**Hand-over after the visit to the hire firm**

They rent small robots by the week to packing and assembly shops. Benches there are crowded, and people stand right behind the machine. They want a six-axis collaborative robot whose arm telescopes, so that no elbow swings out. They expect to take 100 a year. It is a premium product: uptime and safety come before price, but waste will be noticed.

**Work**
- Payload 2 kg, its centre up to 50 mm below the tool face.
- Reach at least 750 mm from the turning axis with the tool pointing down.
- At least 300 mm of straight travel in and out, with the arm anywhere from 25° down to 40° up.
- Tool speed at least 1.5 m/s turning at full reach, and 0.8 m/s in and out.
- Two shifts a day, indoors, dry, 5 to 40 °C, some dust.

**Room**
- Whichever way the arm points, nothing may stand more than 160 mm out behind the turning axis, opposite the arm, cable and plug aside.
- At most 30 kg.
- Drawn in and level, it goes into a hire case 800 long, 320 wide and 900 high inside.

**Fits**
- Bench: four M10 on a 245 mm circle.
- Tool: ISO 9409-1-50-4-M6, with 24 V at 0.5 A for a gripper.
- Their separate controller supplies 48 V, 400 W at most, and 24 V, and has a battery. One cable to the robot, none outside the arm.

**People**
- ISO 10218-1 and ISO/TS 15066 apply.
- Fingers must not reach moving works.
- The arm must hold its load when power fails, and one person must be able to free someone who is trapped, without mains.

**Hire life**
Units get knocked, wiped down and shipped every few weeks. A damaged outer cover should be changed at the depot with hand tools, leaving the axes undisturbed.

---

## What the brief comes to

The payload weighs 19.6 N. The worst case for the arm is full reach with the arm level. The worst for the in-and-out drive is the arm tilted right up. The 160 mm behind the turning axis decides the layout: the part of the arm that is drawn in has to go somewhere other than backward.

I put the tilt axis 91 mm ahead of the turning axis and the arm line 86 above it.

## Where 300 mm of arm goes

| Option, at 300 mm of travel | Result |
|---|---|
| Rigid ram through the shoulder | Fully out, it must still reach the rear rollers, 50 ahead of the tilt axis; drawn in, its tail is then 250 behind it. Its upper corner, 111 up, swings to √(250² + 111²) − 91 = 183 mm behind the turning axis. Too far. |
| Nested tubes, two moving stages | 150 travel + 100 overlap = 250 mm closed, which fits. But two sliding joints add their play, the second stage needs its own transmission, and the shoulder must store the slack cable. |
| Two chains that close into a beam | The unused length hangs in the column. One drive, and the cable lies in the chain. Many links, and hinge play. |

I take the chains. Flat plates form the top and U-shaped troughs the rest of a 50 mm square beam. Sixteen plates and fifteen troughs, each 39.3 long, give 350 mm of working travel: 300 in and 50 out from the zero position.

## Keeping the beam shut

Load on the tool pulls the plates and pushes the troughs together. At full reach the tool axis is 628 mm ahead of the front roller. With estimated masses of 1.4 kg for the yoke and 2.7 kg for the wrist, the moment there is 9.81 × (3.4 × 0.628 + 2.7 × 0.534) = 35 N m, the beam's own weight and a payload swung ahead aside. The hinge lines are 37 apart, so the plates carry about 950 N. A 5 mm pin in double shear sees 950 / 39 = 24 MPa.

Five rollers above and five below press the chains together. Their 24 mm pitch is shorter than a link, so no link passes without support. The upper ones sit on eccentric axles with 0.2 throw and are set to the tallest link. Beyond the rollers, catches and lock pins in the trough walls hold lugs under the plates.

## Driving links without a pulse

A six-pocket sprocket pushing on the hinges would be 79 mm across, and its speed would vary by 1 − cos 30° = 13 %. Instead each plate carries a rack of ten module 1.25 teeth, and a 17-tooth pinion drives it through a 16 to 72 belt. Motor torque gives 0.42 × 4.5 / 0.0106 = 178 N before losses; I rate it at 160.

Behind the pinion, acetal rails lead the plates back and down. The troughs run down an acetal ramp and round the drum that houses the tilt drive. Both chains then hang plumb in the column, parted by the lips of two tracks.

## Each axis against its load

| Axis | Needs | Has |
|---|---|---|
| Turn, ±170° | 4.1 kg m² of payload, yoke and wrist to accelerate | 67 N m: 16 rad/s², less what beam and rotor take |
| Tilt, −30° to +45° | about 53 N m held (estimate), 19.6 × (0.168 − 0.094) = 1.5 more with the payload swung ahead | 67 rated, 110 peak |
| Extension | 9.1 kg (estimate) × 9.81 × sin 45° = 63 N, plus some 15 N from the stretched sleeve | 160 rated, 250 peak |
| Roll and pitch | 19.6 × 0.168 + 1.3 for the yoke = 4.6 N m | 7.8 each |
| Tool turn | nothing for a centred part | 3.5 N m: 2 kg held 178 mm off the axis |

Five axes have spring-applied brakes. The tilt brake holds 1.2 × 100 = 120 N m. The extension brake holds 0.5 × 4.5 / 0.0106 = 212 N. Those of roll and pitch hold 0.5 × 100 = 50 N m each.

Hollow strain wave units with their own crossed roller bearings carry turn, tilt, roll and pitch. Tilt and pitch have a ball bearing on the far side as well.

## Pieces at 100 robots a year

| Pieces | Material | Process, and what it asks |
|---|---|---|
| Plate and trough links, head block | 7075 | milled and reamed, the troughs from an extrusion, then hard anodised; forks and catches leave room for the coat |
| Racks, pinion | 42CrMo4 | rack teeth milled, pinion hobbed; hardened |
| Rollers | 42CrMo4 | turned, ground |
| Hinge pins, eccentric axles | 100Cr6 | turned, hardened, ground |
| Feed plates, side frames, wrist and yoke frames | 6061 | milled; dowels, spigots or keys locate them |
| Drum, housings, tool flange | 6061 | turned |
| Column frame, tracks | 6063 | extruded, sawn, drilled; one constant section |
| Column shells | ABS | vacuum formed; two equal halves without bosses |
| Other covers and guards | PA12 | printed from powder; bosses, vents and undercuts need no tool |
| Arm and rear bellows | silicone, rubber CR | pressed in moulds |

Reducers, frameless motors, brakes, encoders, bearings, belt and connectors are bought.

## One cable inside a moving chain

The bus rises through the hollow turn drive to three drivers in the column. A 4 mm cable then hangs in a loop of about 25 mm radius to the troughs' tail, lies in the troughs and passes through the roll drive to the wrist. The loop rolls as the arm runs, and takes up the little that slides through the troughs' clips as they bend. An M8 socket on the yoke serves the gripper.

Three buttons over the base's socket lift the brakes from the controller's battery: one for tilt, one for extension, and one for turn, roll and pitch. With a single button a raised arm would sink and slide in while the other axes are freed. Each has its own core in the bus, and must get a printed label. One person holds a button down and pushes the arm with the other hand, against the drag of the reducers.

## Fingers and dust

A ribbed silicone sleeve covers the beam and a pleated rubber fan closes the back of the shoulder. A guard stands behind the gap under the hood's chin. The base vents are 9 mm square.

## Building and mending

Drives are built and tested on the bench. The feed unit is dowelled and screwed tight before the chains are pushed through it, tails first. The shoulder goes onto the column, then the tested wrist onto the beam, then the covers of column and shoulder. Saddles, liners, hood, rear bellows and column shells come off the standing robot. The base cover is in two halves, since in one piece it could only leave over the column. At the depot the robot is laid down to undo the four screws under the base. Then the screw in front is undone, the connector plate is unscrewed and drawn out a little with its leads, and the halves part to the sides.

## Check against the brief

| Target | Verdict |
|---|---|
| 2 kg payload | met on every drive by the sums above; links and catches to be worked out at their weakest sections, for fatigue and with the beam's weight, then load tested; masses to be weighed |
| Reach 750 | met: 865 |
| Travel 300 | met: 350 |
| 25° down, 40° up | met: 30° and 45° |
| 1.5 and 0.8 m/s | met by the axis ratings: 2.27 rad/s × 0.865 = 1.96, and 0.9 |
| 160 behind the axis | met: 138, the base plate; the moving skin stays within 117 |
| 30 kg | met: 26 |
| Case 800 × 320 × 900 | met: 699 × 276 × 797 |
| Bench and tool faces, gripper supply | met: four 11 mm holes on 245 for M10; four M6 on 50, rim 63, recess 31.5; 0.6 A at 24 V for 0.5 |
| 48 V, 400 W | met by the controller's limit. Turn, tilt and extension at rated load and full speed would give out 401 W before losses, so combined moves must be slowed |
| One cable, none outside the arm | met |
| Holds load without power | met on five axes; **missed** on tool turn, which has no brake, so an off-centre part can swing. Its motor shaft must get a spring-applied brake of at least 3.5 / 50 = 0.07 N m, which may make the yoke taller; its size, its room and its lead's way have to be worked out |
| Freeing a person without mains | to be tested; a button must be held at the base while the arm is pushed, and a raised arm creeps down or in, a lowered one down or out, while that for tilt or extension is held. The third button frees the wrist along with the turn, so the tool can sink there under up to 4.6 N m. How fast all this goes against the shorted windings has to be worked out first, and so has the push to raise the arm: 53 / 0.774 = 68 N at full reach, plus the reducer's drag |
| Covers changed at the depot | met for shells, saddles, liners, hood, rear bellows, base cover, wrist shells and the yoke's covers, all held by screws within reach; **missed** for collar and sleeve, which need the wrist taken off. The collar must be split into screwed halves, and the sleeve must get a wider front end that they clamp, so that it can be stretched on over yoke and wrist. The collar's bosses stand through the sleeve's flange, so the two have to be worked out together; whether the sleeve tears there has to be tested |
| Fingers, both standards | to be tested, as is collision sensing from motor current. The extension can press with 250 N, turn and tilt with over 200 when the arm is drawn in, and ISO/TS 15066 allows 140 on a clamped hand, so the controller must limit all three; the speed allowed near people has to be worked out from the moving mass |
| Two shifts a day, 5 to 40 °C, dust, knocks, wiping | to be tested; the vents have no filter and must get one, with the drives' heat behind it worked out; the life of reducers, hinges and belt has to be calculated, and the sleeve's life at its tight fold is unknown |
| Price | not costed |

Other trade-offs:
- Hinge play makes the beam droop. The weight always takes it up the same way, and the controller corrects it from a table.
- The extension brake sits on the motor side of the belt, so a broken belt frees a tilted arm. A second brake must act on the pinion's shaft, with a sensor that shuts it when the belt breaks, and hold more than (63 + 15) × 0.0106 = 0.83 N m; its size and room have to be worked out.
- A straight 8 mm key clears the base cover by only 0.4 mm at the bench bolts. Print error and paint may use that up, so an angled key must be packed in the hire case: its short leg stays below the cover's widest part and can tighten the bolts fully.

The model still lacks the buttons' labels, the vents' filter, the tool turn's brake, the second extension brake and its sensor, the split collar and the sleeve's wider front end.

design.py (build123d, millimetres) builds the pieces and their assembly, and ends with product, the parts list, where each made piece names the folder of its shop programs. Its other words: bodies: what moves as one, the first standing still; joins: how the copies of a body hold; joints: a tree, each at 0 in the pose drawn; stops: copies that meet at the end of a range; loops: pins that close a linkage; couples: gears, screws, belts and cables; cables: drawn only; order: each copy with the way it comes from, and how far; show: about six seconds of the product at work; stands: false if it is held, hung or bolted down; mounted: what a wall, door or bench holds; slings: cloth or cord fast to two bodies; yearly: how many are made in a year; spec: the ratings, loads, sizes and flows of such a product; drives: what moves each axis; tools: tool points with their payload. Part 1 of 5:

FILE: design.py
"""Six-axis collaborative arm without an elbow: two chains in the column close into a beam that runs out of the shoulder."""
import cmath
import functools
import math
from bisect import bisect
from collections import defaultdict, namedtuple
from contextlib import contextmanager
from itertools import accumulate

from build123d import *


# ---------------------------------------------------------------- axes (the arm points to -x)
ARM_Z = 700  # arm line
J2_X, J2_Z = -91, 614
J5_X = -721
J6_AHEAD = 94  # J6 ahead of J5
FLANGE_DROP = 89  # tool face below the arm line
ARM_UP = ARM_Z - J2_Z  # arm line above J2
TURN_RANGE, TILT_RANGE, EXTEND_RANGE = (-170, 170), (-30, 45), (-300, 50)
OVERRUN = 3  # the extension runs so far past each end of its working stroke before it meets a buffer
EXTEND_STOPS = EXTEND_RANGE[0] - OVERRUN, EXTEND_RANGE[1] + OVERRUN
ROLL_RANGE, PITCH_RANGE, TOOL_RANGE = (-170, 170), (-90, 90), (-180, 180)

# ---------------------------------------------------------------- skin of base and column: z from the floor
WALL = 3  # large covers
SEAM = 0.2  # each half stays this far from the parting plane
PLATE_D, PLATE_H, PAD_H, PLATE_EDGE = 276, 20, 3, 10
BOLT_PCD, BOLT_SEAT_W, BOLT_SEAT_Z = 245, 42, 12
J1_SEAM_Z, J1_GAP = 161, 1
BASE_LINE = [(100, PLATE_H), (107, 47), (115, 88), (117.5, 130), (116.5, J1_SEAM_Z - J1_GAP / 2)]  # radius, z
VENT_W, VENT_R, VENT_PITCH, VENT_Z, VENT_ROWS = 9, 3, 15.5, 86, 4
PANEL_X, PANEL_W, PANEL_H, PANEL_Z, PANEL_UP = 98, 76, 76, 82, 10  # recess of the connector plate, the socket's height
RELEASE_UP, RELEASE_Y = 29, (0, -22, 22)  # the buttons that lift the brakes, above the socket: turn, roll and pitch; tilt; extension
COVER_TAB = Vector(-113.7, -6, 130)  # where a screw joins the base cover's halves, on the tab behind their front seam
RING_Z, RING_H, RING_R = 488, 8, 99.5
COLUMN_LINE = [(116.5, J1_SEAM_Z + J1_GAP / 2), (108.5, 221), (100, 300), (96, 395), (99, RING_Z)]
COVER_SCREW_Z, COVER_SCREW_Y = (179, 330, 481), 8.5
SADDLE_Z, COLLAR_TOP = RING_Z + RING_H, 526
SADDLE_ROWS = [(SADDLE_Z + 3, 100.4), (530, 102.5), (565, 104.5), (605, 105), (645, 104), (690, 102)]  # z, radius of the back
SADDLE_NOSE = 315  # long half axis of the ellipse on which the ears run forward
EAR_R, EAR_EDGE, LINER_Y = 67, 2, 68
SADDLE_BACK_Z = 610

# ---------------------------------------------------------------- skin of the shoulder: x and z from J2
MOUTH_X, MOUTH_DEPTH, MOUTH_R, MOUTH_GAP = -172, 13, 3.5, 1.5
HOOD_ROWS = [  # x, half width, bottom, top, fullness above and below, widest line
    (MOUTH_X + MOUTH_R, 47.2, 33, 146.3, (2.9, 5), 80), (-145, 49.5, 32, 149, (2.9, 5), 78), (-120, 53, 28, 154, (2.8, 5), 76), (-104, 55.5, 17, 157, (2.7, 5), 74),
    (-80, 59.5, -6, 164, (2.6, 5), 68), (-58, 63, -30, 171, (2.6, 5), 64), (-38, 65, -52, 177, (2.6, 5), 62), (-18, 66, -66, 181, (2.6, 5), 60),
    (8, 66.5, -70, 183, (2.6, 5), 60), (45, 66, -70, 179, (2.5, 5), 60), (75, 64, -70, 170, (2.4, 5), 60), (108, 60, -70, 153, (2.3, 5), 60)]
HOOD_REAR, HOOD_CHIN = 57, 236  # its two edges, as angles about J2 from +x upward
HOOD_EYE_R, HOOD_CUFF = 60, 120  # from this angle to the chin, a cuff round the eye reaches out to the liner
HOOD_TAIL, HOOD_TAIL_R = 27, 74  # its sides run on behind the ears, over the rear bellows' root, and keep fingers from the belt
HOOD_SCREW_X, HOOD_SCREW_Y = (-121, -51), 8.5
FAN_FROM, FAN_TO, FAN_PLEATS = -6, 62, 22  # rear bellows, angles about J2
FAN_ROOT, FAN_CROWN, FAN_HALF, FAN_SKIN = 72, 176, 57, 0.9
FAN_DEPTH = 0.032  # of a pleat, by its distance from J2: the crown has to stretch most
CUFF = 2  # thickness of a bellows' flange
BELLOWS_W, BELLOWS_H, BELLOWS_R = 78, 88, 20  # the arm's sleeve, over its ribs
RIBS, RIB_DEPTH, RIB_ROUND = 38, 1.5, 0.7  # the crest's share of a rib's pitch; the rest is the groove
# Drawn in, the ribs deepen to 5 and lie flank on flank, in 38 of the 41.5 that the inner stop leaves. At the outer stop they are flat, and the silicone, of 40 Shore A, stretches by 8 % with some 15 N.
SLEEVE_WALL = 0.5  # thin enough to fold so far

# ---------------------------------------------------------------- skin of the wrist: x and z from J5
THIN = 2.2  # small covers
CUFF_X, J4_SEAM_X = 124.5, 100
BARREL_R, BARREL_END_R, BARREL_HALF = 54, 48, 53
NECK_LINE = [(20, 48), (50, 44), (78, 40.5), (J4_SEAM_X - 0.4, 43)]  # x, radius
YOKE_PLAN = [(46, 86), (0, 85.5), (-45, 83.5), (-85, 73), (-120, 47), (-140, 0)]  # x, half width
YOKE_EAR_R, YOKE_NOSE_HALF, YOKE_CROWN, YOKE_GAP = 41, 27, 2.5, 55
YOKE_SCREW_X, YOKE_SCREW_Z = 3, 24
J6_D, J6_CAP_D, J6_TOP, FLANGE_H = 63, 58, 50, 12
J6_STEP_Z, J6_STEP_REACH = -52, 36  # the cable hump behind the J6 case
BELLOWS_L = J2_X + MOUTH_X + MOUTH_DEPTH - J5_X - CUFF_X
RIB_PITCH = (BELLOWS_L - CUFF) / RIBS

# ---------------------------------------------------------------- bought units, to their data sheets
Reducer = namedtuple("Reducer", "od flange pcd screws m body depth out_z length bore shaft out_d out_pcd out_screws out_m in_d in_pcd pilot")
Motor = namedtuple("Motor", "od stack length gap_d gap bore rim slots poles")
Brake = namedtuple("Brake", "od height pcd m hub encoder")  # with the encoder that shares its screws
Joint = namedtuple("Joint", "size reducer motor brake case_d case_flange web")
LARGE = Joint("Large", Reducer(115, 9, 102, 12, 4, 90, 27.5, 21, 55.5, 29, 35, 76, 57, 12, 4, 42, 35.5, 44), Motor(70, 18, 28, 51, 0.6, 40, 2, 18, 20), Brake(66, 12, 59, 3, 43, 5), 94, 4, 6)
SMALL = Joint("Small", Reducer(74, 7, 64, 8, 3, 54, 26, 19, 52.5, 14, 18, 45, 34, 8, 3, 27, 20.5, 26), Motor(50, 8, 16, 35, 0.6, 26, 1.6, 18, 20), Brake(58, 10, 54, 2, 28, 4), 59, 3, 0)
FEED_MOTOR, TOOL_MOTOR = Motor(50, 14, 22, 35, 0.6, 26, 1.6, 18, 20), Motor(40, 8, 15.2, 25.5, 0.4, 17, 1.5, 12, 14)
RATIO, TOOL_RATIO = 100, 50
SEAL_GAP = 1  # between a reducer's housing and what turns in it: its own crossed roller bearing, ball bearings and lip seals stand here
BOND, SLIP = 0.05, 0.04  # play of a bonded seat and of a pilot, on the diameter
PRESS, SHAFT_FIT, SEAT_FIT = 0.03, 0.006, 0.01  # interference of pins, of a bearing's shaft (k5) and of its seat (M7)
CUP_FIT, STEEL_CUP_FIT, CUP_PLAY = 0.02, 0.012, 0.02  # a drawn cup or a bush in aluminium (R6) and in steel (N6), and its bore over the nominal size once it is in
FLOAT_FIT, END_FLOAT = 0.01, 0.3  # the second bearing of a shaft floats in its seat (H7), so far off the floor
PILOT_H, DOWELS, SLOT_PLAY = 2, {3: 8, 4: 10}, 0.75  # the spigot on a reducer's output; dowels, m6 in H7, and their lengths; their play each way in a slot
DOWEL_DEPTH = {d: length // 2 + 1 for d, length in DOWELS.items()}  # of a blind hole or slot
LEAD_ANGLE, WIRE_HOLE, LEAD_HOLE, HARNESS_HOLE = 60, 4.5, 11, 16  # where leads pass a brake; the holes for one lead, for a joint's three and for the bus
LEAD_R, MOTOR_LEAD_R = {"Large": 27.8, "Small": 22.6}, {"Large": 30.2, "Small": 27}  # the motor's lead passes outside the brake's coil, on its bolt circle
LEAD_NOTCH_W, LEAD_NOTCH_H = 6, 4.5
BEARINGS = {"6805": (25, 37, 7), "6803": (17, 26, 5), "6800": (10, 19, 5), "688": (8, 16, 5), "696": (6, 15, 5)}
NEEDLES = {"HK0509": (5, 9, 9), "HK0608": (6, 10, 8)}
HINGE_BUSH, BUSH_FLANGE = (4, 5.5, 6), (9.5, 0.75)
FOLLOWER_D, FOLLOWER_W, FOLLOWER_CHEEK, STUD_D, STUD_L = 16, 11, 0.6, 6, 16  # cam follower CF6
Clip = namedtuple("Clip", "name m screw width")  # a clamp for one screw, which stands so far beside the cable
CLIPS = {6: Clip("P-clip", 4, 11, 10), **{d: Clip(f"P-clip {d}", 3, d / 2 + 6, 7) for d in (2.5, 4, 5, 7)}}
CLIP_WALL, CLIP_Z = 1.2, 5  # a clamp's band; the height at which a stick-on clip guides its cable
Header = namedtuple("Header", "w t length out")  # a socket on a board: its section, its length along the plug, and how far that stands out
HEADERS = {"Main bus": Header(18.6, 7.4, 9.9, 7.6), "Main motor": Header(11.8, 8.5, 10.9, 5.6), "Main brake": Header(5.8, 4.3, 4, 3.2), "Main encoder": Header(10.8, 4.3, 4, 3.2),
           "Wrist bus": Header(12.8, 2, 6.2, 1.8), "Wrist motor": Header(9.8, 2, 6.2, 1.8), "Wrist brake": Header(4, 2.9, 4.3, 2), "Wrist encoder": Header(8, 2.9, 4.3, 2),
           "Wrist port": Header(6, 2.9, 4.3, 2)}
Board = namedtuple("Board", "size length width pitch_x pitch_y m spacer ports")
MAIN_BOARD = Board("Main", 72, 56, 64, 48, 3, 5, {"in": (-17.5, -21), "out": (17.5, -21), "motor": (-3, 22), "brake": (-18, 23), "encoder": (16, 23)})  # sockets upright
WRIST_BOARD = Board("Wrist", 48, 38, 42, 32, 2.5, 3, {"in": (-8.2, -15.3), "out": (8.2, -15.3), "motor": (-3, 15.3), "brake": (-13.5, 16.2), "encoder": (10.5, 16.2)})  # sockets lying
TOOL_BOARD = WRIST_BOARD._replace(size="Tool", ports={"in": WRIST_BOARD.ports["in"], "port": (8.2, -16.2), **{port: WRIST_BOARD.ports[port] for port in ("motor", "encoder")}})  # J6 has no brake
BOARD_T = 1.6

# ---------------------------------------------------------------- frames of base and column
FIXED_D, FIXED_WALL, FIXED_SINK, LID_T = 170, 8, 2, 8
J1_SEAT_Z = J1_SEAM_Z - LARGE.reducer.out_z
LID_Z = J1_SEAT_Z - LARGE.case_flange - LID_T
FIXED_SCREWS = (FIXED_D - FIXED_WALL, 8, 22.5)
BASE_COVER_PCD = 186
TABLE_T, DECK_T, DECK_Z = 10, 12, 505
TOWER_L, TOWER_W, TOWER_WALL, TOWER_POSTS = 160, 78, 3, [(i * 72, j * 31) for i in (-1, 1) for j in (-1, 1)]
TOWER_Z = J1_SEAM_Z + TABLE_T
TOWER_PAD, TOWER_DOWELS = 6, [(i * (TOWER_L / 2 - 3), 0) for i in (-1, 1)]
TRACK_X, TRACK_W, TRACK_LIP, TRACK_Y, TRACK_SCREW_Z = -7, 10, 2, 18, (200, 340, 480)  # the tracks' lips stand between the two hanging chains, as far in as TRACK_Y
FRAME_Y, FRAME_T, FRAME_EAR_R, FRAME_FOOT = 79, 9, 55, 38
COLUMN_BOARD_X, COLUMN_BOARD_Z = -26, (250, 332, 414)
GUARD_X, GUARD_R, GUARD_SCREWS = -60, 57.4, [(-65, -45), (-65, 45)]
DIVIDER_FRONT, DIVIDER_BACK, DIVIDER_TOP, FOOT_T = -29.5, 8, 624, 5  # as far as a trough's floor and a plate's underside can swing toward the lips
GUIDE_R, GUIDE_TOP, GUIDE_LANE = 152, 30, (13, 21)  # the plates' outer guide, about J2: its runners, the angle of its tip, and their sides
CLIP_Y, DECK_POST, TOWER_POST, TOWER_CLIP = 54, 55, 30, (-52, 448)  # the lane of the shoulder's leads; the posts of their clamp and of that of the arm's bus

# ---------------------------------------------------------------- chains: each link about its leading hinge, the next hinge at x = LINK
MODULE, RACK_TEETH, PINION_TEETH, BACKLASH = 1.25, 10, 17, 0.05  # the guide roller sets the backlash
TOOTH = math.pi * MODULE
LINK = RACK_TEETH * TOOTH
BEAM_HALF, PLATE_LINKS, TROUGH_LINKS = 25, 16, 15  # the beam is 50 square; drawn in and tilted right up, both tails hang 45 over the turntable
PLATE_R, TROUGH_R, TROUGH_WALL, TROUGH_FLOOR = 7, 6, 5, 3
TROUGH_TOP = 2 * BEAM_HALF - 2 * PLATE_R - TROUGH_R
TONGUE, PLAY, HINGE_BEND = 15, 0.2, 55
COAT = 0.0125  # each face of a link grows so much in the hard anodising; seats and pin holes are masked
# Forks, catches and butt faces keep 0.075 of play after the coat. The beam's weight takes it up always the same way, and the controller's table of droop by extension corrects for it.
FORK, FORK_FLARE, CATCH_PLAY, PIN_PLAY = TONGUE + 0.1, 0.5, 0.1, 0.01
FORK_MOUTH = FORK + 2 * FORK_FLARE
HINGE_SHIM, HINGE_FLOAT = 0.2, 0.01  # a trough's tongue runs between the flanges of its bushes; a shim, picked in steps of 0.01, leaves it this float
BUSH_SEAT = FORK - BUSH_FLANGE[1] - 2 * COAT - HINGE_FLOAT / 2
TONGUES = {"plate": (-TONGUE, TONGUE), "trough": (HINGE_SHIM - BUSH_SEAT, BUSH_SEAT)}
RACK_HALF, RACK_PITCH_Z, TENON_L, TENON_W, TENON_H = 6.5, -11, 13, 11, 6
LUG_H, LOCK_Z, LOCK_D, LOCK_L, LOCK_OUT = 8.5, 25.5, 2.5, 10, 3.5
LOCK_HOLE = 3  # its floor holds the plate down on the lock pin; the room above lets the pin swing in
LOCK_HOLE_Z = LOCK_Z + (LOCK_HOLE - LOCK_D) / 2 - CATCH_PLAY
RACK_SCREW_SINK = 4.2
Pin = namedtuple("Pin", "d groove ring lug")  # a hinge pin with its circlip, DIN 471
PINS = {"trough": Pin(4, 3.8, 0.4, 2.2), "plate": Pin(5, 4.8, 0.6, 2.5)}  # the plates' pins carry the beam's pull
PIN_HEAD, RING_SINK = 1.8, 2.4
HARNESS_Y, HARNESS_UP = TROUGH_WALL + CLIP_Z - BEAM_HALF, 11.2  # beside the racks and over the troughs' hinges

# ---------------------------------------------------------------- feed unit: x and z from J2
FEED_Y, FEED_T, FEED_NOSE, HUB_R, DRUM_D = 27, 8, -155, 57, 80
ROLLER_D, AXLE_D, ROLLER_X, GUIDE_ROLLER_X = 16, 6, [-146 + 24 * k for k in range(5)], 26
AXLE_THROW, AXLE_SEATS, AXLE_HEAD, AXLE_SINK = 0.2, (7, 5), (12, 1.5), 1.4  # the upper rollers run on eccentric axles, which are turned until they touch the tallest link
SIDE_ROLLER_X, SIDE_ROLLER_Z, SHIM = (-142, -54), 77, 0.5  # the far pair is shimmed and steers the beam; springs press the near pair against it
DISC_SPRING, DISC_FITTED, DISC_COUNT, PRELOAD_D, PRELOAD_L = (5.2, 10, 0.5), 0.58, 4, 5, 6  # each is 0.75 free; four in series give a follower 300 N, and 0.1 more or less changes that by 40
PLATE_LINE, TROUGH_LINE = ARM_UP + BEAM_HALF - PLATE_R, ARM_UP - BEAM_HALF + TROUGH_R  # heights of the hinges in the beam
PINION_AT = (34, PLATE_LINE + RACK_PITCH_Z - MODULE * PINION_TEETH / 2)
# The plates run level between the rails and the hold-down until their racks are clear of the pinion; then the rails carry them back, past the troughs at any tilt.
RAIL_R, RAIL_NOSE, RAIL_END, RAIL_PLAY = 65, -8, -22, 0.05
BEND_AT = (59, PLATE_LINE - PLATE_R - RAIL_R)
RAIL_SCREWS, HOLD_SCREWS = [(100, 42), (68, 74)], [(44, 119), (62, 119)]
# The troughs come off the last roller onto a ramp, which runs on round the drum as its liner.
RAMP_R, DRUM_LINER_R, RAMP_NOSE, RAMP_SCREW = 90, DRUM_D / 2 + 2, ROLLER_X[-1] + ROLLER_D / 2 + 1, (-35, 52)
RAMP_AT = (ROLLER_X[-1] + 1, TROUGH_LINE - TROUGH_R - RAMP_R)
PULLEY_TEETH, BELT_PITCH, BELT_TEETH, BELT_W, BELT_Y = (16, 72), 3, 95, 9, 37
IDLER_PUSH, IDLER_THROW = 5, 2.2  # into the belt; its eccentric post sets the tension
FEED_MOTOR_Z, FEED_CASE_D, FEED_CASE_END = 142, 60, 6
TIES, TIE_W, TIE_H, TIE_TOP, TIE_DOWEL = [(x, 133) for x in HOOD_SCREW_X] + [(-80, 30)], 12, 14, 9, 9  # its top over its screws, its dowels behind them
BOW_T, BOW_W, BOW_SCREW_R = 6, 7, 96
STOP_D, STOP_H, STOP_LINK, MESH_LINK = 24, 10, 14, 11  # the plate that carries the stop, and the first one on the pinion
BUFFER_L, HEAD_BUFFER, STOP_BUFFER = 12, (8, 16), (22, 10)  # across and high; each end takes 5 J, the arm at full speed, within half of that length

# ---------------------------------------------------------------- inside of the wrist: x and z from J5
J4_FACE_X, J5_FACE_Y = CUFF_X + CUFF, 58  # output faces
MOUNT_T, HEAD_FLANGE, HEAD_HINGE = 8, 8, 37.5
HEAD_X = J5_X + J4_FACE_X + MOUNT_T - J2_X  # face of the head block, from J2
HEAD_SCREWS, CUFF_SCREWS = ([(i * y, j * z) for i in (-1, 1) for j in (-1, 1)] for y, z in ((29, 16), (24, 31)))
WRIST_AF, WRIST_HALF, SHELL_SCREW = 71, 36, (43, 9)
WRIST_BOARD_X, YOKE_BOARD_X = 4.5, -42
GUARD_ROOM, GUARD_LID, GUARD_FLANGE = 2.2, 1.2, 1.5  # the guard over the encoders of J4 and J5: its room for the spinning heads, and its walls
TIE_TONGUE, TONGUE_TOP, TONGUE_ANGLE, TIE_R, TIED = (4, 2), 5.8, LEAD_ANGLE - 161, 20, (2.5, 4)  # its tongue, wide and thick, to which a bus of these sizes is tied
ARM_T, BRIDGE_Z, BRIDGE_T, BRIDGE_X, BRIDGE_KEY = 6, -8, 12, (-58, -86), 2
LINER_SCREWS = [(-75, -44), (-75, 44)]
# heights over the tool face
CROSS_Z, CUP_Z, SPLINE_Z, CASE_TOP, CARRIER_TOP, TOOL_STACK_Z = 17, 29, 46.2, 77, 104, 82
CASE_PCD, CAP_PCD, SEAL_PCD, HUB_PCD = 54, 44, 49, 19


# ================================================================ features
ADD, CUT, KEEP = Mode.ADD, Mode.SUBTRACT, Mode.INTERSECT
X, Y, Z = Vector(1, 0, 0), Vector(0, 1, 0), Vector(0, 0, 1)
SIDES = (-1, 1)
FAR = 400


def polar(r, angle, centre=(0, 0)):
    return centre[0] + r * math.cos(math.radians(angle)), centre[1] + r * math.sin(math.radians(angle))


def circle_of(pcd, count, start=0):
    return [polar(pcd / 2, start + 360 * k / count) for k in range(count)]


def closed(runs):
    """A face from arcs (start, middle, end) and corners (point,), with straight lines between them."""
    edges = []
    for run, following in zip(runs, runs[1:] + runs[:1]):
        if len(run) == 3:
            edges.append(Edge.make_three_point_arc(*run))
        if (following[0] - run[-1]).length > 1e-6:
            edges.append(Edge.make_line(run[-1], following[0]))
    return Face(Wire(edges))


def outline(*corners):
    """A sketch through corners (x, y) or (x, y, radius)."""
    points, runs = [Vector(*c[:2]) for c in corners], []
    for k, (corner, p) in enumerate(zip(corners, points)):
        if len(corner) == 2 or not corner[2]:
            runs.append((p,))
            continue
        a, b = (points[k - 1] - p).normalized(), (points[(k + 1) % len(points)] - p).normalized()
        half, r = math.acos(a.dot(b)) / 2, corner[2]
        runs.append((p + a * (r / math.tan(half)), p + (a + b).normalized() * (r / math.sin(half) - r), p + b * (r / math.tan(half))))
    return closed(runs)


def tangent(a, b):
    """Direction in degrees of a string that runs from circle a to circle b, each (x, y, r), with the circles on its left."""
    return math.degrees(math.atan2(b[1] - a[1], b[0] - a[0]) - math.asin((b[2] - a[2]) / math.dist(a[:2], b[:2])))


def wrapped(*circles):
    """A sketch as a string lies round circles (x, y, r), taken anticlockwise; a negative radius is a hollow."""
    runs = []
    for k, c in enumerate(circles):
        a, b = tangent(circles[k - 1], c), tangent(c, circles[(k + 1) % len(circles)])
        sweep = (b - a) % 360 if c[2] > 0 else -((a - b) % 360)
        runs.append(tuple(Vector(*polar(c[2], a - 90 + f * sweep, c)) for f in ((0, 0.5, 1) if c[2] else (0,))))
    return closed(runs)


def oblong(w, h, r=0, at=(0, 0)):
    return outline(*[(at[0] + i * w / 2, at[1] + j * h / 2, r) for i, j in ((1, -1), (1, 1), (-1, 1), (-1, -1))])


def disc(d, at=(0, 0)):
    return Face(Wire.make_circle(d / 2, Plane((*at, 0))))


def upright(sketch, z0, z1):
    """A plan (x, y) drawn out along z."""
    return Solid.extrude(Pos(0, 0, z0) * sketch, Z * (z1 - z0))


def across(sketch, y0, y1):
    """A side view (x, z) drawn out along y."""
    return Solid.extrude(Pos(0, y0, 0) * (Plane.XZ * sketch), Y * (y1 - y0))


def lengthwise(sketch, x0, x1):
    """An end view (y, z) drawn out along x."""
    return Solid.extrude(Pos(x0, 0, 0) * (Plane.YZ * sketch), X * (x1 - x0))


def block(xs, ys, zs):
    return Solid.make_box(*(abs(b - a) for a, b in (xs, ys, zs)), Plane((min(xs), min(ys), min(zs))))


def rod(d, at, way, length):
    return Solid.make_cylinder(d / 2, length, Plane(at, z_dir=way))


def revolved(sketch):
    """A half section (radius, z) turned about z."""
    return Solid.revolve(Plane.XZ * sketch, 360, Axis.Z)


def turned(profile):
    return revolved(outline(*profile))


def broken(profile, edge=0.4):
    """An anticlockwise half section with a lead-in chamfer on each square outside corner."""
    out = []
    for before, p, after in zip(profile[-1:] + profile, profile, profile[1:] + profile[:1]):
        a, b = Vector(*before) - Vector(*p), Vector(*after) - Vector(*p)
        if p[0] and b.cross(a).Z > 0.99 * a.length * b.length:
            c = min(edge, 0.3 * a.length, 0.3 * b.length)
            out += [(p[0] + v.X * c, p[1] + v.Y * c) for v in (a.normalized(), b.normalized())]
        else:
            out.append(p)
    return out


def stepped(outside, inside=(), edge=0.4):
    """The half section of a turned piece from its steps outside and inside: start, then (diameter, up to z) for each."""
    sides = []
    for z, *steps in (outside, inside or (outside[0], (0, outside[-1][1]))):
        sides.append([])
        for d, to in steps:
            sides[-1] += [(d / 2, z), (d / 2, to)]
            z = to
    return broken(sides[0] + sides[1][::-1], edge)


def sleeve(bore, d, z0, z1):
    return turned([(bore / 2, z0), (d / 2, z0), (d / 2, z1), (bore / 2, z1)])


def vase(line, less=0, past=0):
    """The solid inside a smooth line of (radius, z)."""
    curve = Edge.make_spline([Vector(r - less, z) for r, z in line])
    (r0, z0), (r1, z1) = line[0], line[-1]
    rim = [(r1 - less, z1), *[(r1 - less, z1 + past)] * bool(past), (0, z1 + past), (0, z0 - past), *[(r0 - less, z0 - past)] * bool(past), (r0 - less, z0)]
    return revolved(Face(Wire([curve, *(Edge.make_line(p, q) for p, q in zip(rim, rim[1:]))])))


def sector(start, end):
    return outline((0, 0), *(polar(FAR, start + (end - start) * k / 4) for k in range(5)))


def half(side, gap=SEAM):
    return block((-FAR, FAR), (side * gap, side * FAR), (-FAR, 3 * FAR))


def one(shape):
    """The solid that a boolean leaves."""
    return max(shape.solids(), key=lambda s: s.volume)


# A hole: its mouth, its direction, and its kind: drilled, reamed, tapped (d is the thread) or flat (a counterbore). through: it comes out behind.
Bore = namedtuple("Bore", "at way d depth kind through sink", defaults=("drilled", True, 0))
PITCH = {2: 0.4, 2.5: 0.45, 3: 0.5, 4: 0.7, 5: 0.8, 6: 1, 8: 1.25}
CLEAR = {2: 2.4, 2.5: 2.9, 3: 3.4, 4: 4.5, 5: 5.5, 6: 6.6}
HEAD_ROOM = {2: 4.5, 2.5: 5, 3: 6.5, 4: 8, 5: 10, 6: 11}
HOLES, PROFILES = {}, {}  # by piece: its holes, and the half section of a turned one
LeadIn = namedtuple("LeadIn", "at way d size", defaults=(0.5,))  # the chamfer in the mouth of a milled fit
LEAD_INS = {}


def tapped(at, way, m, depth, through=False):
    return Bore(Vector(at), way, m, depth, "tapped", through)


def drilled(at, way, d, depth, through=True, sink=0):
    return Bore(Vector(at), way, d, depth, "drilled", through, sink)


def reamed(at, way, d, depth, through=True):
    return Bore(Vector(at), way, d, depth, "reamed", through)


def counterbored(at, way, m, depth, sunk):
    return [drilled(at, way, CLEAR[m], depth), Bore(Vector(at), way, HEAD_ROOM[m], sunk, "flat", False)]


def core_of(hole):
    """Diameter and depth of the drill that goes before a tap."""
    pitch = PITCH[hole.d]
    return round(hole.d - pitch, 2), hole.depth + (0 if hole.through else 2 * pitch)


def drill(holes):
    tools = []
    for h in holes:
        tools.append(rod(h.d, h.at, h.way, h.depth))
        if h.kind == "tapped" and not h.through:
            tools.append(rod(core_of(h)[0], h.at, h.way, core_of(h)[1]))
        if h.kind in ("drilled", "reamed") and not h.through:  # the drill's point
            tools.append(Solid.make_cone(h.d / 2, 0, 0.3 * h.d, Plane(h.at + h.way * h.depth, z_dir=h.way)))
        if h.sink:
            tools.append(Solid.make_cone(h.sink / 2, h.d / 2, (h.sink - h.d) / 2, Plane(h.at, z_dir=h.way)))
    add(tools, mode=CUT)


def chamfer_mouths(name):
    add([Solid.make_cone(d / 2 + size, d / 2 - size / 2, 1.5 * size, Plane(at, z_dir=way)) for at, way, d, size in LEAD_INS[name]], mode=CUT)


def threads_of(holes):
    return [{"male": False, "d": h.d, "pitch": PITCH[h.d], "from": list(h.at), "to": list(h.at + h.way * h.depth)} for h in holes if h.kind == "tapped"]


def facing(at, way, x_dir=None):
    """The place of a piece whose own z points that way."""
    return Plane(at, x_dir=x_dir or (X if abs(Vector(way).X) < 0.5 else Y), z_dir=way).location


# ================================================================ the skin: outer bodies from which the covers are cut
def steady_rows(rows, count):
    """Rows at even steps, on curves that pass through the given ones and never overshoot them."""
    steps = [math.hypot(b[0] - a[0], max(abs(v - u) for u, v in zip(a[1:4], b[1:4]))) for a, b in zip(rows, rows[1:])]
    rates = [[(v - u) / h for u, v in zip(a, b)] for a, b, h in zip(rows, rows[1:], steps)]
    slopes = [rates[0], *([2 * p * q / (p + q) if p * q > 0 else 0 for p, q in zip(a, b)] for a, b in zip(rates, rates[1:])), rates[-1]]
    out = []
    for i in range(count):
        s, k = i * sum(steps) / (count - 1), 0
        while k < len(steps) - 1 and s > steps[k]:
            s, k = s - steps[k], k + 1
        t, h = s / steps[k], steps[k]
        out.append([(1 + 2 * t) * (1 - t) ** 2 * a + t * (1 - t) ** 2 * h * p + t * t * (3 - 2 * t) * b + t * t * (t - 1) * h * q
                    for a, b, p, q in zip(rows[k], rows[k + 1], slopes[k], slopes[k + 1])])
    return out


def hood_section(x, wide, z0, z1, above, below, mid):
    """One side of the hood across x, from the chin to the crown."""
    fine = []
    for k in range(-200, 201):
        t, n, high = k * math.pi / 400, above if k > 0 else below, z1 - mid if k > 0 else z0 - mid
        fine.append(Vector(x, wide * math.cos(t) ** (2 / n) * (abs(k) < 200), mid + high * abs(math.sin(t)) ** (2 / n)))
    run = [0, *accumulate((b - a).length for a, b in zip(fine, fine[1:]))]
    spots = [(bisect(run, s := run[-1] * k / 20) - 1, s) for k in range(1, 20)]
    points = [fine[0], *(fine[i] + (fine[i + 1] - fine[i]) * ((s - run[i]) / (run[i + 1] - run[i])) for i, s in spots), fine[-1]]
    side = Edge.make_spline(points, [Y * (run[-1] / 20), Y * (-run[-1] / 20)], parameters=list(range(21)), scale=False)
    return Wire([side, Edge.make_line(fine[-1], fine[0])])


@functools.cache
def hood_body(wall=0):
    """The +y half of the hood, or of the room that a wall leaves in it."""
    rows = steady_rows([(*r[:4], *r[4], r[5]) for r in HOOD_ROWS], 26)
    sections = []
    for k, r in enumerate(rows):
        a, b = rows[max(k - 1, 0)], rows[min(k + 1, len(rows) - 1)]
        less = [wall * math.hypot(1, (b[i] - a[i]) / (b[0] - a[0])) for i in (1, 2, 3)]
        sections.append(hood_section(r[0], r[1] - less[0], r[2] + less[1], r[3] - less[2], *r[4:]))
    return Solid.make_loft(sections)


def hood_lip():
    """The rounded edge of the mouth."""
    x, wide, z0, z1, fullness, mid = HOOD_ROWS[0]
    rings = [polar(MOUTH_R, a, (0, -MOUTH_R)) for a in (90, 65, 40, 15)]
    return Solid.make_loft([hood_section(x - MOUTH_R * ahead / rings[-1][0], wide + less, z0 - less, z1 + less, *fullness, mid) for ahead, less in rings])


@functools.cache
def saddle_body(less=0):
    """The saddle before its side view is cut: a half circle behind J1 and a long ellipse ahead of it."""
    sections = []
    for z, r in SADDLE_ROWS:
        r, front = r - less, -170
        ahead = [Vector(x, r * math.sqrt(1 - (x / SADDLE_NOSE) ** 2), z) for x in (front, -135, -100, -65, -30)]
        behind = [Vector(*polar(r, a), z) for a in range(90, 0, -15)]
        side = ahead + behind
        points = side + [Vector(r, 0, z)] + [Vector(p.X, -p.Y, z) for p in side[::-1]]
        sections.append(Wire([Edge.make_spline(points), Edge.make_line(points[-1], points[0])]))
    return Solid.make_loft(sections)


def saddle_view(less=0):
    """Side view of the saddle: the ear round J2, a hollow slope to the back, and the jaw line down to the ring."""
    return wrapped((J2_X, J2_Z, EAR_R - less), (-30, 620, 104 - less), (12, SADDLE_Z + 4 + less, 0), (125, SADDLE_Z + 4 + less, 0),
                   (125, SADDLE_BACK_Z - 8 - less, 0), (305, 1270, -(690 + less)))


def bellows_rim(more):
    return oblong(BELLOWS_W + 2 * more, BELLOWS_H + 2 * more, BELLOWS_R + more)


def rib_line(less):
    """The sleeve's outside along x, or with less a line inside it, as (x, radius of its corners): round crests between narrow round grooves."""
    lean = 2 * math.degrees(math.atan(2 * RIB_DEPTH / RIB_PITCH))  # of a flank, where crest and groove meet
    both = RIB_PITCH / 2 / math.sin(math.radians(lean))
    crest, groove = RIB_ROUND * both, (1 - RIB_ROUND) * both
    arc = lambda r, centre, start, end: tuple(Vector(*polar(r, a, centre)) for a in (start, (start + end) / 2, end))
    arcs = []
    for k in range(RIBS + 1):
        x = CUFF + k * RIB_PITCH
        arcs.append(arc(groove + less, (x, BELLOWS_R - RIB_DEPTH + groove), -90 - lean * (k > 0), -90 + lean * (k < RIBS)))
        arcs += [arc(crest - less, (x + RIB_PITCH / 2, BELLOWS_R - crest), 90 + lean, 90 - lean)] * (k < RIBS)
    return arcs


def round_the_arm(section):
    """A section (x, radius) led round the sleeve's rounded oblong: four sides and four corners."""
    corner = Pos(0, BELLOWS_W / 2 - BELLOWS_R, BELLOWS_R - BELLOWS_H / 2)
    return Solid.sweep(corner * section, Plane.YZ * bellows_rim(0).outer_wire(), is_frenet=True)


def fan_section(angle, less, depth, root):
    """A U that stands on a ray from J2."""
    spot = lambda r, side: Vector(polar(r, angle)[0], side * (FAN_HALF - less - depth * r), polar(r, angle)[1])
    spring = FAN_CROWN - FAN_HALF
    corners = [spot(spring, 1), spot(root, 1), spot(root, -1), spot(spring, -1)]
    return Wire([Edge.make_three_point_arc(corners[3], spot(FAN_CROWN * (1 - depth) - less, 0), corners[0]), *(Edge.make_line(p, q) for p, q in zip(corners, corners[1:]))])


def fanned(less, root):
    """The rear bellows' outside, or with less its inside; the pleats' edges are blunt."""
    step, blunt, last = (FAN_TO - FAN_FROM) / FAN_PLEATS / 2, 0.08, 2 * FAN_PLEATS
    stations = [(min(max(k + s * blunt, 0), last), k % 2) for k in range(last + 1) for s in SIDES]
    return Solid.make_loft([fan_section(FAN_FROM + k * step, less, FAN_DEPTH * deep, root) for k, deep in stations], ruled=True)


@functools.cache
def wrist_body(less=0):
    """A crowned barrel on J5 that flows into the neck on J4."""
    end, edge = BARREL_HALF - less, BARREL_END_R - less
    barrel = revolved(closed([(Vector(0, -end),), (Vector(edge, -end), Vector(BARREL_R - less, 0), Vector(edge, end)), (Vector(0, end),)]))
    neck = vase([(r, x) for x, r in NECK_LINE], less, past=bool(less))
    return one((Rot(0, 90, 0) * Rot(90, 0, 0) * barrel).fuse(Rot(0, 90, 0) * neck))


@functools.cache
def yoke_body(less=0):
    """The yoke before its side view is cut: a U in plan, slightly crowned."""
    sections = []
    for z, crown in ((-44, YOKE_CROWN), (0, 0), (44, YOKE_CROWN)):
        side = [Vector(x, y, z) for x, y in YOKE_PLAN]
        points = side + [Vector(p.X, -p.Y, z) for p in side[-2::-1]]
        curve = Edge.make_spline(points)
        points = [curve.position_at(k / 24) - curve.tangent_at(k / 24).cross(Z) * (less + crown) for k in range(25)]
        sections.append(Wire([Edge.make_spline(points), Edge.make_line(points[-1], points[0])]))
    return Solid.make_loft(sections)


def yoke_view(less=0):
    """Side view of the yoke: the ear round J5, drawn in to the nose by a hollow arc above and below."""
    hollow, nose = 480, YOKE_PLAN[-1][0] - 6
    return wrapped((0, 0, YOKE_EAR_R - less), (-128, hollow + YOKE_NOSE_HALF, -(hollow + less)), (nose - 20, YOKE_NOSE_HALF - less, 0),
                   (nose - 20, less - YOKE_NOSE_HALF, 0), (-128, -hollow - YOKE_NOSE_HALF, -(hollow + less)))


def collar_body(less=0):
    """From the round J4 seam to the bellows' cuff."""
    seam = 2 * (NECK_LINE[-1][1] - less)
    rings = [(J4_SEAM_X + 0.4 - less / 2, seam, seam, seam / 2 - 0.5), (J4_SEAM_X + 11, seam - 1, seam + 3, 35 - less), (CUFF_X - less, BELLOWS_W + 2 - 2 * less, BELLOWS_H + 1 - 2 * less, BELLOWS_R + 2 - less)]
    return Solid.make_loft([Pos(x, 0, 0) * (Plane.YZ * oblong(w, h, r).outer_wire()) for x, w, h, r in rings])


# ================================================================ bought parts
def make_screw(kind, m, length):
    """Origin under the head (a countersunk one: on top of it), the shank toward -z."""
    r, tip = m / 2, 0.12 * m
    shank = [(0, -length), (r - tip, -length), (r, tip - length)]
    if kind == "cap":
        d, h = {2: 3.8, 2.5: 4.5, 3: 5.5, 4: 7, 5: 8.5, 6: 10}[m], m
        head = [(r, 0), (d / 2, 0), (d / 2, 0.9 * h), (d / 2 - 0.1 * h, h)]
    elif kind == "button":
        d, h = 1.9 * m, 0.55 * m
        head = [(r, 0), (d / 2, 0), (d / 2, 0.15 * h), (0.38 * d, 0.65 * h), (0.22 * d, h)]
    elif kind == "countersunk":
        d, h = 2.24 * m, 0
        head = [(r, r - d / 2), (d / 2, 0)]
    elif kind == "set":
        h, head = 0, [(r, 0)]
    else:
        d, h, shank = 1.9 * m, 0.8 * m, [(0, -length), (0.1 * m, -length), (r, 0.8 * m - length)]
        head = [(r, 0), (d / 2, 0), (d / 2, 0.55 * h), (0.33 * d, h)]
    with BuildPart() as screw:
        add(turned(shank + head + [(0, h)]))
        with BuildSketch(Plane.XY.offset(h)):
            if kind == "tapping":
                Rectangle(m, 0.25 * m)
                Rectangle(0.25 * m, m)
            else:
                RegularPolygon({"cap": 0.4, "set": 0.22}.get(kind, 0.32) * m, 6, major_radius=False)
        extrude(amount=-0.4 * m, mode=CUT)
    return screw.part


def make_sleeve(bore, d, length, edge=0.2):
    """Spacers, washers, dowels, bearing rings, magnets and buffers, standing on z = 0."""
    with BuildPart() as part:
        add(turned(stepped((0, (d, length)), (0, (bore, length)), edge)))
    return part.part


def make_bearing_ring(name, outer):
    bore, d, width = BEARINGS[name]
    split = bore + 0.32 * (d - bore)
    return make_sleeve(split + 0.2, d, width, 0.3) if outer else make_sleeve(bore, split, width, 0.3)


def make_nut(m):
    across_flats, height = {6: (10, 5.2), TOOL_SOCKET_D: (10, 2)}[m]
    with BuildPart() as nut:
        with BuildSketch():
            RegularPolygon(across_flats / 2, 6, major_radius=False)
            Circle(m / 2, mode=CUT)
        extrude(amount=height)
    return nut.part


def make_follower_stud():
    """Its shoulder lies on z = 0, the roller below it."""
    low = -FOLLOWER_W - FOLLOWER_CHEEK
    with BuildPart() as stud:
        add(turned(stepped((low - FOLLOWER_CHEEK, (11, low), (8, -FOLLOWER_CHEEK), (11, 0), (STUD_D, STUD_L)), edge=0.3)))
    return stud.part


def make_follower_ring():
    with BuildPart() as ring:
        add(turned(stepped((0.05 - FOLLOWER_W - FOLLOWER_CHEEK, (FOLLOWER_D, -0.05 - FOLLOWER_CHEEK)), (0.05 - FOLLOWER_W - FOLLOWER_CHEEK, (8.05, -0.05 - FOLLOWER_CHEEK)), 0.3)))
    return ring.part


def clip_axis(d):
    return Vector(0, CLIPS[d].screw, d / 2 + CLIP_WALL)


def make_p_clip(d):
    """For a cable of that diameter along x, with its screw at the origin."""
    (_, y, z), a = clip_axis(d), CLIPS[d].width / 2
    with BuildPart() as clip:
        add([lengthwise(disc(2 * z, (y, z)), -a, a), upright(wrapped((0, 0, a), (a, y, 0), (-a, y, 0)), 0, 2 * CLIP_WALL)])
        add([lengthwise(disc(d, (y, z)), -a, a), rod(CLIPS[d].m + 0.4, (0, 0, 0), Z, 3)], mode=CUT)
    return clip.part


def make_cable_clip():
    """It sticks on z = 0 and holds a cable along x."""
    with BuildPart() as clip:
        add([upright(oblong(10, 10, 1), 0, 1), block((-3, 3), (-1.5, 1.5), (0, 2)), lengthwise(disc(7, (0, CLIP_Z)), -3, 3)])
        add([lengthwise(disc(4.6, (0, CLIP_Z)), -3, 3), block((-3, 3), (-1.4, 1.4), (CLIP_Z, 9))], mode=CUT)
    return clip.part


def make_cable_tie():
    with BuildPart() as tie:  # drawn round a bundle of 13.4
        add([sleeve(13.4, 15.4, 0, 2.5), block((6.9, 10.5), (-2.5, 2.5), (0, 4.7))])
    return tie.part


def make_tongue_tie(d):
    """Drawn round the encoder guard's tongue and a cable along z that lies on it at y = 0."""
    a, t = TIE_TONGUE[0] / 2, TIE_TONGUE[1]
    loop = lambda more: wrapped((0, d / 2, d / 2 + more), *([(-a, 0, more)] * (d < 2 * a)), (-a, -t, more), (a, -t, more), *([(a, 0, more)] * (d < 2 * a)))
    with BuildPart() as tie:
        add([upright(loop(0.8), 0, 2.5), block((-a - 4, -a - 0.4), (-t, 2), (-1, 3.5))])
        add(upright(loop(0), 0, 2.5), mode=CUT)
    return tie.part


def make_ring_terminal():
    with BuildPart() as terminal:  # M4, its sleeve toward +x
        add([sleeve(4.3, 8, 0, 0.75), block((3, 8), (-1.4, 1.4), (0, 0.75)), rod(4.3, (7, 0, 2.2), X, 10)])
    return terminal.part


def make_bush(hole):
    r = hole / 2
    ribs = [p for z in (-6, -4, -2) for p in ((r - 0.1, z + 0.1), (r + 0.2, z + 1.6), (r, z + 1.6))]
    with BuildPart() as bush:  # its flange lies on z = 0
        add(turned([(r - 0.7, -6), (r - 0.2, -6), *ribs, (r, 0), (r + 0.75, 0), (r + 0.75, 1), (r - 0.4, 1), (r - 0.7, 0.2)]))
    return bush.part


def make_buffer(wide, high):
    with BuildPart() as buffer:  # it is bonded on x = 0
        add(lengthwise(oblong(wide, high, 0.5), 0, BUFFER_L))
    return buffer.part


def make_hinge_bush():
    (bore, d, length), (flange, t) = HINGE_BUSH, BUSH_FLANGE
    with BuildPart() as bush:  # its flange lies on z = 0
        add(turned(stepped((t - length, (d, 0), (flange, t)), (t - length, (bore + CUP_PLAY, t)), 0.2)))
    return bush.part


def make_shoulder_screw():
    with BuildPart() as screw:  # its shoulder stands on z = 0
        add(turned(stepped((-8, (4, -2), (3, 0), (PRELOAD_D - 0.01, PRELOAD_L), (9, PRELOAD_L + 4)), edge=0.2)))
        with BuildSketch(Plane.XY.offset(PRELOAD_L + 4)):
            RegularPolygon(1.25, 6, major_radius=False)
        extrude(amount=-2, mode=CUT)
    return screw.part


def make_disc_spring():
    """As it is fitted, its rim on z = 0."""
    (bore, d, t), cone = DISC_SPRING, DISC_FITTED - DISC_SPRING[2]
    with BuildPart() as spring:
        add(turned([(d / 2, 0), (d / 2, t), (bore / 2, t + cone), (bore / 2, cone)]))
    return spring.part


def make_insert():
    with BuildPart() as insert:
        add(sleeve(3, INSERT_D, -INSERT_L, 0))
    return insert.part


def make_circlip(pin):
    r = pin.groove / 2
    lug = r + pin.lug - 1
    with BuildPart() as clip:
        add(upright(wrapped((0.25, 0, r + 0.15 * pin.d), (-lug, 1.2, 0.9), (-lug, -1.2, 0.9)), 0, pin.ring))
        add([rod(pin.groove, (0, 0, 0), Z, 1), block((-2 * lug, 0), (-0.3, 0.3), (0, 1)), *(rod(0.9, (-lug, 1.2 * s, 0), Z, 1) for s in SIDES)], mode=CUT)
    return clip.part


def make_key(size, length):
    with BuildPart() as key:  # DIN 6885 A
        with BuildSketch():
            SlotOverall(length, size)
        extrude(amount=size)
    return key.part


def input_z(joint):
    return joint.reducer.out_z + 1 - joint.reducer.length


def stack_z(joint):
    """The stator's face that lies on the housing's shoulder."""
    return input_z(joint) - 4 - joint.motor.stack


def brake_z(joint):
    return stack_z(joint) - (joint.motor.length - joint.motor.stack) / 2 - 1 - joint.web


def output_holes(unit):
    return [tapped((*p, unit.out_z), -Z, unit.out_m, 1.5 * unit.out_m) for p in circle_of(unit.out_pcd, unit.out_screws)]


def output_dowel(unit, clock=0):
    """It stands between two of the output's screws and has their diameter."""
    return polar(unit.out_pcd / 2, clock + 180 / unit.out_screws)


def dowel_hole(at, way, d, depth=None):
    """Through that depth, or blind."""
    return reamed(at, way, d, depth or DOWEL_DEPTH[d], bool(depth))


def dowel_slot(at, d):
    """The second of two locating fits is a slot that points at the first, so that their distance may stray."""
    return wrapped(*((at[0] + s * SLOT_PLAY, at[1], d / 2) for s in SIDES))


def output_slot(unit, clock=0):
    """For the dowel in a reducer's output, whose spigot is the first fit."""
    return Rot(0, 0, clock + 180 / unit.out_screws) * dowel_slot((unit.out_pcd / 2, 0), unit.out_m)


def input_holes(joint):
    return [tapped((*p, input_z(joint)), Z, 3, 5) for p in circle_of(joint.reducer.in_pcd, 6)]


def make_reducer_housing(unit):
    """The flange seats on z = 0, the output looks up."""
    with BuildPart() as case:
        add(turned(stepped((-unit.depth, (unit.body, 0), (unit.od, unit.flange), (unit.body, unit.out_z - 1)), (-unit.depth, (unit.shaft + 2 * SEAL_GAP, 2 - SEAL_GAP), (unit.out_d + 2 * SEAL_GAP, unit.out_z - 1)), 0.6)))
        with PolarLocations(unit.pcd / 2, unit.screws):
            Hole((unit.m + 0.5) / 2)
    return case.part


def make_reducer_output(unit):
    with BuildPart() as output:
        top = unit.out_z + PILOT_H
        add(turned(stepped((2, (unit.out_d, unit.out_z), (unit.pilot - SLIP / 2, top)), (2, (unit.shaft + 0.2, unit.out_z - 1), (unit.shaft + 3, top)))))
        add([rod(h.d, h.at, h.way, h.depth) for h in output_holes(unit)], mode=CUT)
        add(rod(unit.out_m, (*output_dowel(unit), unit.out_z), -Z, DOWELS[unit.out_m] / 2), mode=CUT)
    return output.part


def make_reducer_input(joint):
    unit = joint.reducer
    with BuildPart() as shaft:
        add(turned(stepped((input_z(joint), (unit.in_d, -unit.depth - SEAL_GAP), (unit.shaft, unit.out_z + 1)), (input_z(joint), (unit.bore, unit.out_z + 1)))))
        add([rod(h.d, h.at, h.way, h.depth) for h in input_holes(joint)], mode=CUT)
    return shaft.part


def make_stator(motor):
    with BuildPart() as stack:
        add(sleeve(motor.gap_d, motor.od, 0, motor.stack))
        with PolarLocations(motor.gap_d / 2, motor.slots):
            Box(2.4, 1.2, 2 * motor.stack, mode=CUT)  # slot mouths
    return stack.part


def make_windings(motor):
    tall, outer, inner = (motor.length - motor.stack) / 2, motor.od - 2 * motor.rim, motor.gap_d + 2.6
    with BuildPart() as windings:
        add([turned(stepped((z, (outer, z + tall)), (z, (inner, z + tall)), 1)) for z in (-tall, motor.stack)])
        for z in (-tall, motor.stack + tall):
            with Locations((0, 0, z)), PolarLocations((outer + inner) / 4, motor.slots):
                Box(outer - inner, 0.8, 1.5 * tall, mode=CUT)  # between the coils
        add(sleeve(inner, outer - 2, motor.stack + tall - 0.2, motor.stack + tall + 1.2) & block((0, FAR), (-FAR, FAR), (0, FAR)))  # the coils are wired on this half ring
    return windings.part


def make_rotor(motor):
    outer = motor.gap_d / 2 - motor.gap
    with BuildPart() as rotor:
        add(turned(stepped((-2, (2 * outer, motor.stack + 2)), (-2, (motor.bore, motor.stack + 2)))))
        with PolarLocations(outer, motor.poles):
            Box(outer - motor.bore / 2, 0.5, 4 * motor.stack, mode=CUT)  # between the magnets
    return rotor.part


def fixed_ring(joint, profile, deep, wide):
    """Brake and encoder have three screws near the rim and a notch in it for the leads."""
    brake = joint.brake
    add(turned(profile))
    with PolarLocations(brake.pcd / 2, 3):
        Hole((brake.m + 0.3) / 2)
    with PolarLocations(brake.od / 2, 1, LEAD_ANGLE):
        Box(2 * deep, wide, FAR, mode=CUT)


def spinning_ring(joint, profile):
    add(turned(profile))
    with PolarLocations(joint.reducer.in_pcd / 2, 3):
        Hole(1.6)

def make_brake_body(joint):
    """It hangs below z = 0: pressure plate, disc, armature and coil. The notch stays in the bolt flange, outside coil and disc."""
    b = joint.brake
    with BuildPart() as body:
        fixed_ring(joint, stepped((-b.height, (b.od, 0)), (-b.height, (b.hub + 1, -3.5), (b.od - 16, -1.5), (b.hub + 1, 0))), (b.od - b.pcd) / 2 + 1.7, LEAD_NOTCH_W)
    return body.part


def make_brake_disc(joint):
    b = joint.brake
    with BuildPart() as hub:
        spinning_ring(joint, stepped((-b.height, (b.hub, -3.4), (b.od - 17, -1.6), (b.hub, 0)), (-b.height, (joint.reducer.bore, 0))))
    return hub.part


def make_encoder_reader(joint):
    b = joint.brake
    with BuildPart() as reader:
        fixed_ring(joint, stepped((-b.encoder, (b.od, 0)), (-b.encoder, (b.hub + 1, 0))), 9.5, 9)
    return reader.part


def make_encoder_ring(joint):
    b = joint.brake
    with BuildPart() as ring:
        spinning_ring(joint, stepped((-b.encoder, (b.hub, 0)), (-b.encoder, (joint.reducer.bore, 0))))
    return ring.part


def make_cross_ring(outer):
    """Crossed roller bearing 25 x 41 x 8; the row of rollers is a ridge on the inner ring."""
    p, h = 16.35, 2.1
    with BuildPart() as ring:
        if outer:
            add(turned(broken([(p + 0.25, 0), (20.5, 0), (20.5, 8), (p + 0.25, 8), (p + 0.25, 4 + h), (p + 0.25 + h, 4), (p + 0.25, 4 - h)])))
        else:
            add(turned(broken([(12.5, 0), (p - 0.25, 0), (p - 0.25, 4 - h), (p, 4 - h), (p + h, 4), (p, 4 + h), (p - 0.25, 4 + h), (p - 0.25, 8), (12.5, 8)])))
    return ring.part


SPLINE_PCD, CUP_PCD, CUP_BOSS, CUP_R, GENERATOR_H = 35, 12.5, 2.3, 13.87, 8.6  # strain wave set 11, about the circular spline's lower face
GENERATOR_HOLES = [tapped((*polar(6.25, a), 6.8), -Vector(*polar(1, a)), 2, 3.75, True) for a in (0, 90)]


def make_circular_spline():
    with BuildPart() as ring:
        add(turned(stepped((0, (40, 5)), (0, (28, 5)))))
        with PolarLocations(SPLINE_PCD / 2, 6):
            Hole(1.45)
    return ring.part


def make_flexspline():
    """Round and without teeth; in use the wave generator holds it oval"""
    low = CUP_Z - SPLINE_Z
    with BuildPart() as cup:
        add(turned([(3.5, low), (8.75, low), (8.75, low + 0.2), (CUP_R - 0.15, low + 0.2, 1.5), (CUP_R - 0.15, -0.3), (CUP_R, 0), (CUP_R, 5), (CUP_R - 0.5, 5),
                    (CUP_R - 0.5, low + 0.55, 1.15), (8.75, low + 0.55), (8.75, low + CUP_BOSS), (3.5, low + CUP_BOSS)]))
        with PolarLocations(CUP_PCD / 2, 6):
            Hole(1.2)
    return cup.part


def make_wave_generator():
    with BuildPart() as plug:
        add(turned(stepped((0, (26.55, 4.7), (12.5, GENERATOR_H)), (0, (5, GENERATOR_H)))))
        add(sleeve(22, 23.6, 2.5, 5), mode=CUT)  # between the races
        add([rod(h.d, h.at, h.way, h.depth + 1) for h in GENERATOR_HOLES], mode=CUT)
    return plug.part


def make_shaft_seal():
    with BuildPart() as seal:  # 28 x 35 x 4
        add(turned([(14, 0), (17.6, 0), (17.6, 4), (16.3, 4), (16.3, 1.2), (15.2, 1.2), (14.8, 3.2), (14, 2.8)]))
    return seal.part


TOOL_ENCODER_PCD, TOOL_ENCODER_H = 22, 7


def make_tool_encoder():
    with BuildPart() as case:
        add(turned(stepped((0, (28, TOOL_ENCODER_H)), (0, (9, 3), (0, TOOL_ENCODER_H)))))
        with PolarLocations(TOOL_ENCODER_PCD / 2, 2):
            Hole(1.45)
    return case.part


def pulley_r(teeth):
    """Over the teeth: the cords of an HTD 3M belt run 0.38 further out."""
    return teeth * BELT_PITCH / math.tau - 0.38


def belt_span():
    """Between the pulleys' axes; the idler takes up the rest of the belt."""
    small, large = (t * BELT_PITCH / math.tau for t in PULLEY_TEETH)
    free = BELT_TEETH * BELT_PITCH - math.pi * (small + large) - IDLER_PUSH**2 / 33
    return (free + math.sqrt(free**2 - 8 * (large - small) ** 2)) / 4


FEED_MOTOR_AT = (PINION_AT[0] - math.sqrt(belt_span() ** 2 - (FEED_MOTOR_Z - PINION_AT[1]) ** 2), FEED_MOTOR_Z)
PULLEYS = [(*at, pulley_r(teeth)) for at, teeth in zip((FEED_MOTOR_AT, PINION_AT), PULLEY_TEETH)]
BELT_T, IDLER_R, BELT_RUN = 1.2, BEARINGS["6800"][1] / 2, tangent(*PULLEYS)
IDLER_AT = tuple(sum(pair) / 2 for pair in zip(*(polar(p[2] + BELT_T + IDLER_R - IDLER_PUSH, BELT_RUN - 90, p) for p in PULLEYS)))
PULLEY_WEB, PULLEY_FLAT = 9.5, 2.5  # the large pulley's hub; the flat under the small one's set screw
SMALL_KEY, SMALL_KEY_FLOOR = (2, 6), 1.8  # the small pulley's key lies opposite its set screw
PULLEY_SET = tapped((PULLEYS[0][2], 0, BELT_W / 2), -X, 3, PULLEYS[0][2] - 2.5, True)


def make_pulley(teeth):
    """Each has one flange, the small one inside and the large one outside, so that the belt slides on with the large one."""
    d, small = 2 * pulley_r(teeth), teeth == PULLEY_TEETH[0]
    with BuildPart() as pulley:
        add(sleeve(6 if small else 10, d, -1, BELT_W + 1))
        with PolarLocations(d / 2 - 0.25, teeth):
            Cylinder(0.95, 3 * BELT_W, mode=CUT)
        if small:
            add(sleeve(6, 18, -1, -0.3))
            add(block((0, -4), (-1, 1), (-1, BELT_W + 1)), mode=CUT)
            drill([PULLEY_SET])
        else:
            add(sleeve(d - 10, d + 5, BELT_W + 0.3, BELT_W + 1))
            add([rod(d - 10, (0, 0, PULLEY_WEB - 1), Z, BELT_W), block((0, 6.4), (-1.5, 1.5), (-1, BELT_W))], mode=CUT)
            with PolarLocations(19, 6):
                Hole(7)
    return pulley.part


def make_belt():
    """About J2, as it lies on its pulleys; without its teeth"""
    (*small, r), (*large, big) = PULLEYS
    band = [wrapped((*small, r + t), (*IDLER_AT, t - BELT_T - IDLER_R), (*large, big + t)) for t in (BELT_T, 0)]
    with BuildPart() as belt:
        add(across(band[0], 0, BELT_W))
        add(across(band[1], 0, BELT_W), mode=CUT)
    return belt.part


SOCKET_SCREWS, SOCKET_FLANGE = circle_of(29, 4, 45), 2.5


def make_socket():
    with BuildPart() as socket:  # M23, square flange on z = 0
        add(upright(oblong(26, 26, 3), 0, SOCKET_FLANGE))
        add(turned(stepped((-16, (19.6, 0), (21, 7), (23, 16)), (-16, (0, 6), (17, 16)))))
        add([rod(3.2, (*p, 0), Z, SOCKET_FLANGE) for p in SOCKET_SCREWS], mode=CUT)
    return socket.part


def make_plug():
    with BuildPart() as plug:
        add(turned(stepped((7, (26, 22), (22, 34), (17, 43)), (7, (23, 16), (0, 43)), 0.8)))
    return plug.part


RELEASE_BARREL = 16  # barrel thread, major diameter
RELEASE_HEAD = 18  # head diameter
RELEASE_HEAD_H = 2  # head height
RELEASE_BUTTON = 12  # button diameter
RELEASE_RAISE = 0.3  # how far the button stands above the head
RELEASE_TRAVEL = 2.5  # button travel
RELEASE_THREAD_L = 15  # threaded length behind the panel's front
RELEASE_DEPTH = 26  # depth behind the panel's front, without the tabs
RELEASE_TABS = [[-4.0, 0], [0, 0], [4.0, 0]]  # tabs' places, x and y
RELEASE_TAB_L = 7  # tab length
RELEASE_NUT = 18  # nut across flats
RELEASE_PANEL = 2  # panel thickness for which the nut is drawn
RELEASE_RING = []  # diameter of the light ring, on lit sizes


def make_release_body():
    with BuildPart() as body:
        with Locations((0, 0, RELEASE_HEAD_H / 2)):
            Cylinder(RELEASE_HEAD / 2, RELEASE_HEAD_H)
        chamfer(body.edges().sort_by(Axis.Z)[-1], 0.8)
        with Locations((0, 0, -RELEASE_THREAD_L / 2)):
            Cylinder(RELEASE_BARREL / 2, RELEASE_THREAD_L)
        with Locations((0, 0, -RELEASE_DEPTH / 2)):
            Cylinder(RELEASE_BARREL / 2 - 1, RELEASE_DEPTH)  # plastic switch block
        with Locations(*[(x, y, -RELEASE_DEPTH - RELEASE_TAB_L / 2) for x, y in RELEASE_TABS]):
            Box(0.5, 2.2 if RELEASE_BARREL < 14 else 2.8, RELEASE_TAB_L)
        with Locations(*[Location((x, y, -RELEASE_DEPTH - RELEASE_TAB_L + 2), (0, 90, 0)) for x, y in RELEASE_TABS]):
            Cylinder(0.6, 1, mode=Mode.SUBTRACT)
        for ring in RELEASE_RING:  # light ring round the button
            with Locations((0, 0, RELEASE_HEAD_H)):
                Cylinder(ring / 2, 0.5, mode=Mode.SUBTRACT)
        with Locations((0, 0, RELEASE_HEAD_H - 2.6 - RELEASE_TRAVEL)):
            Cylinder(RELEASE_BUTTON / 2 + 0.1, 9, align=(Align.CENTER, Align.CENTER, Align.MIN), mode=Mode.SUBTRACT)
    return body.part
